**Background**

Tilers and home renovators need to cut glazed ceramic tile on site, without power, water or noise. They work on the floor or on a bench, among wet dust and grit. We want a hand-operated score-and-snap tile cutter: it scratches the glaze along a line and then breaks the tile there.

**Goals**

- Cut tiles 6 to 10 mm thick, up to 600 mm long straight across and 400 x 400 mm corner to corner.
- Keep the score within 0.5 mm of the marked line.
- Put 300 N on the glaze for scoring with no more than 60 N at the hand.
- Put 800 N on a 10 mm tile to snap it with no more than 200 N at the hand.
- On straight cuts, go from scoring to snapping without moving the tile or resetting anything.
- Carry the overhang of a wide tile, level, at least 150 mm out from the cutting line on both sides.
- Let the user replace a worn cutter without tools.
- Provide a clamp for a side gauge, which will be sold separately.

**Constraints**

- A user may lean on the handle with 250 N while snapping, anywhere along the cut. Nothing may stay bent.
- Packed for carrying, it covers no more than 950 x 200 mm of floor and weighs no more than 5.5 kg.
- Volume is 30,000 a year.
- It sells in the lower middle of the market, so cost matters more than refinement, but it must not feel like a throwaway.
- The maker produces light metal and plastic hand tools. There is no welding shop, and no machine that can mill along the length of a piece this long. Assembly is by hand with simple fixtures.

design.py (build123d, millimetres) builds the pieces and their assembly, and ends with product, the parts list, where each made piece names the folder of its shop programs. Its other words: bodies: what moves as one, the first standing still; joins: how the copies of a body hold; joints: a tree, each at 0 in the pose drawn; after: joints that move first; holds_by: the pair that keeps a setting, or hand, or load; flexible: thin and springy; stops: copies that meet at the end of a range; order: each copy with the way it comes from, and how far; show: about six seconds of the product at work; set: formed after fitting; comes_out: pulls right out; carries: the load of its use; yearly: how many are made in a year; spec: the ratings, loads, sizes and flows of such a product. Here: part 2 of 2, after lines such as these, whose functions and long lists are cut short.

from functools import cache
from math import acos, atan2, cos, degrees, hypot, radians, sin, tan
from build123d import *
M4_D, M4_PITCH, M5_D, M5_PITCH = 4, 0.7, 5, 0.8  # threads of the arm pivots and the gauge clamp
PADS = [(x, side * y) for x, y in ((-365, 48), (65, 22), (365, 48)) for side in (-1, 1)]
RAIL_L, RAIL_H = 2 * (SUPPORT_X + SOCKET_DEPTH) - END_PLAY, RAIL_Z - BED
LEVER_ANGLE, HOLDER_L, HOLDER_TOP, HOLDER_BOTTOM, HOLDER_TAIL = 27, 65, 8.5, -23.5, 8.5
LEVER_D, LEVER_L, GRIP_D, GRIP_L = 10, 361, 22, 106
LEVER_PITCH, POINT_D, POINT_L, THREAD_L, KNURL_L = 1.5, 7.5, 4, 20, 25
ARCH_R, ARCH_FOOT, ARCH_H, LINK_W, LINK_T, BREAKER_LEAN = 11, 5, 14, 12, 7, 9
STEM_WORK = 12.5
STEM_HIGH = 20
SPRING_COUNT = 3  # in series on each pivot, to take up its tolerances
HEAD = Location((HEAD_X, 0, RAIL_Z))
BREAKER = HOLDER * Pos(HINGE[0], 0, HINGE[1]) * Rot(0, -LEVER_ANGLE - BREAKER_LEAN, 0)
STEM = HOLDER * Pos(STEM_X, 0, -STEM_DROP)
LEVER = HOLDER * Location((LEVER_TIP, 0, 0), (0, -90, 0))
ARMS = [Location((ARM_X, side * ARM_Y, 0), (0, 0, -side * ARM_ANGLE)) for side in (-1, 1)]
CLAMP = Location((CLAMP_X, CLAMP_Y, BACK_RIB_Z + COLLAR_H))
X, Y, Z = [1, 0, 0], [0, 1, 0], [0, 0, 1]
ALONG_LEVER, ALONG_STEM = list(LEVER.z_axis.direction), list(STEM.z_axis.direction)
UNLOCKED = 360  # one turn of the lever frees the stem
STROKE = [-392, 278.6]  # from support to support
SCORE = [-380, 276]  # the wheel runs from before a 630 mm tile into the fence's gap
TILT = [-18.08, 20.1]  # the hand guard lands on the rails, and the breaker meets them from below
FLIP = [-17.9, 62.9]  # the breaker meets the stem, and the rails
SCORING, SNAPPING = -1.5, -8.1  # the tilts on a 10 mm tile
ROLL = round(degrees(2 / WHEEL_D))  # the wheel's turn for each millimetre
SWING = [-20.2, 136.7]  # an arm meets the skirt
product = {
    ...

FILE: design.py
    "joints": [
        {"name": "stroke", "type": "slide", "on": "frame", "moves": "carriage", "at": HEAD.position, "axis": X, "range": STROKE},
        # The lever comes right down once the stem is raised
        {"name": "tilt", "type": "hinge", "on": "carriage", "moves": "holder", "at": HEAD.position, "axis": Y, "range": TILT,
         "after": {"stem": STEM_HIGH}, "holds_by": "hand"},
        # The lever's thread lets go after 10 turns, and the rest of its way out is a straight pull
        {"name": "lever", "type": "screw", "on": "holder", "moves": "lever", "at": LEVER.position, "axis": ALONG_LEVER, "pitch": LEVER_PITCH,
         "range": [0, 30 * 360], "comes_out": True},
        # The stem clamps anywhere on its flat, and pulls out upward for a change of wheel
        {"name": "stem", "type": "slide", "on": "holder", "moves": "stem", "at": LEVER.position, "axis": ALONG_STEM, "range": [0, 110],
         "after": {"lever": UNLOCKED}, "comes_out": True, "holds_by": ["Lever-1", "Scoring stem-1"]},
        {"name": "wheel", "type": "hinge", "on": "stem", "moves": "wheel", "at": STEM.position, "axis": Y},
        # The breaker hangs free and plumb: it clears the tile while the wheel scores, and trails if it touches
        {"name": "breaker", "type": "hinge", "on": "holder", "moves": "breaker", "at": BREAKER.position, "axis": Y, "range": FLIP, "holds_by": "hand"},
        *[{"name": name, "type": "hinge", "on": "frame", "moves": name, "at": ARMS[k].position, "axis": [0, 0, 1 - 2 * k], "range": SWING,
           "holds_by": [f"Disc spring-{SPRING_COUNT * (k + 1)}", f"Swing arm-{k + 1}"]} for k, name in enumerate(("near arm", "far arm"))],
        # The side gauge is an accessory and isn't fitted, so the clamp's collar seats on its boss
        {"name": "clamp", "type": "screw", "on": "frame", "moves": "clamp", "at": CLAMP.position, "axis": Z, "pitch": M5_PITCH,
         "range": [0, 14 * 360], "comes_out": True},
    ],
    "stops": [
        {"joint": "stroke", "at": STROKE[0], "between": ["Breaker-1", "End support-1"]},
        {"joint": "stroke", "at": STROKE[1], "between": ["Tool holder-1", "End support-2"]},
        {"joint": "tilt", "at": TILT[0], "between": ["Hand guard-1", "Rail-1"]},
        {"joint": "tilt", "at": TILT[1], "between": ["Breaker-1", "Rail-1"]},
        {"joint": "breaker", "at": FLIP[0], "between": ["Breaker-1", "Scoring stem-1"]},
        {"joint": "breaker", "at": FLIP[1], "between": ["Breaker-1", "Rail-1"]},
        *[{"joint": name, "at": at, "between": [f"Swing arm-{k}", "Base-1"]} for k, name in ((1, "near arm"), (2, "far arm")) for at in SWING],
    ],
    "order": [
        {"put": ["Base-1"]},
        {"put": [f"Rubber foot-{k + 1}" for k in range(len(PADS))], "from": [0, 0, -1], "travel": 20},
        {"put": ["Cushion strip-1", "Cushion strip-2"], "from": Z, "travel": 20},
        {"put": ["Swing arm-1", "Swing arm-2"], "from": Z, "travel": 30},
        *[{"put": [f"Disc spring-{k}", f"Disc spring-{k + SPRING_COUNT}"], "from": Z, "travel": 30} for k in range(SPRING_COUNT, 0, -1)],
        {"put": ["Arm screw-1", "Arm screw-2"], "from": Z, "travel": 30},
        {"group": "clamp", "steps": [{"put": ["Clamp screw-1"]}, {"put": ["Clamp knob-1"], "from": Z, "travel": 20}]},
        {"put": ["@clamp"], "from": Z, "travel": 20},
        {"group": "guide", "steps": [
            {"put": ["Tool holder-1"]},
            {"put": ["Breaker-1"], "from": [0, 0, -1], "travel": 30},
            {"put": ["Breaker pin-1"], "from": Y, "travel": 30},
            {"put": ["Slide-1"], "from": [0, -1, 0], "travel": 20},
            {"put": ["Pivot pin-1"], "from": Y, "travel": 40},
            {"put": ["Slide-2"], "from": Y, "travel": 20},
            {"put": ["Rail-1", "Rail-2"], "from": X, "travel": RAIL_L},
            {"put": ["End support-1"], "from": [-1, 0, 0], "travel": 30},
            {"put": ["End support-2"], "from": X, "travel": 30}]},
        {"put": ["@guide"], "from": Z, "travel": 40},
        {"put": [f"Support screw-{k}" for k in (1, 2, 3, 4)], "from": [0, 0, -1], "travel": 40},
        {"group": "scorer", "steps": [
            {"put": ["Scoring stem-1"]},
            {"put": ["Scoring wheel-1"], "from": [-v for v in ALONG_STEM], "travel": 10},
            {"put": ["Wheel axle-1"], "from": Y, "travel": 10}]},
        {"put": ["@scorer"], "from": ALONG_STEM, "travel": 110},
        {"group": "handle", "steps": [
            {"put": ["Lever-1"]},
            {"put": ["Grip-1"], "from": ALONG_LEVER, "travel": GRIP_L},
            {"put": ["Hand guard-1"], "from": [-v for v in ALONG_LEVER], "travel": LEVER_L}]},
        {"put": ["@handle"], "from": ALONG_LEVER, "travel": HOLDER_L},
    ],
    "show": [
        {"move": {"lever": UNLOCKED, "near arm": 70, "far arm": 70, "breaker": BREAKER_LEAN}, "seconds": 0.5},
        {"move": {"stem": STEM_WORK}, "seconds": 0.4},
        {"move": {"lever": 0}, "seconds": 0.3},
        {"move": {"stroke": SCORE[0]}, "seconds": 0.8},
        {"move": {"tilt": SCORING, "breaker": BREAKER_LEAN - SCORING}, "seconds": 0.4},
        {"move": {"stroke": SCORE[1], "wheel": ROLL * (SCORE[1] - SCORE[0])}, "seconds": 2, "steady": True},
        {"move": {"tilt": SNAPPING, "breaker": BREAKER_LEAN - SNAPPING}, "seconds": 0.5},
        {"move": {"tilt": 0, "breaker": BREAKER_LEAN}, "seconds": 0.3},
        {"move": {"stroke": 0, "near arm": 0, "far arm": 0}, "seconds": 0.7},
    ],
    "carries": [{"on": ["Base-1"], "newtons": 1300}],  # the breaker's force at 250 N on the grip
    "spec": {"grams": 4700, "loads": [{"on": "Grip-1", "newtons": 250, "way": [0, 0, -1]}]},
}
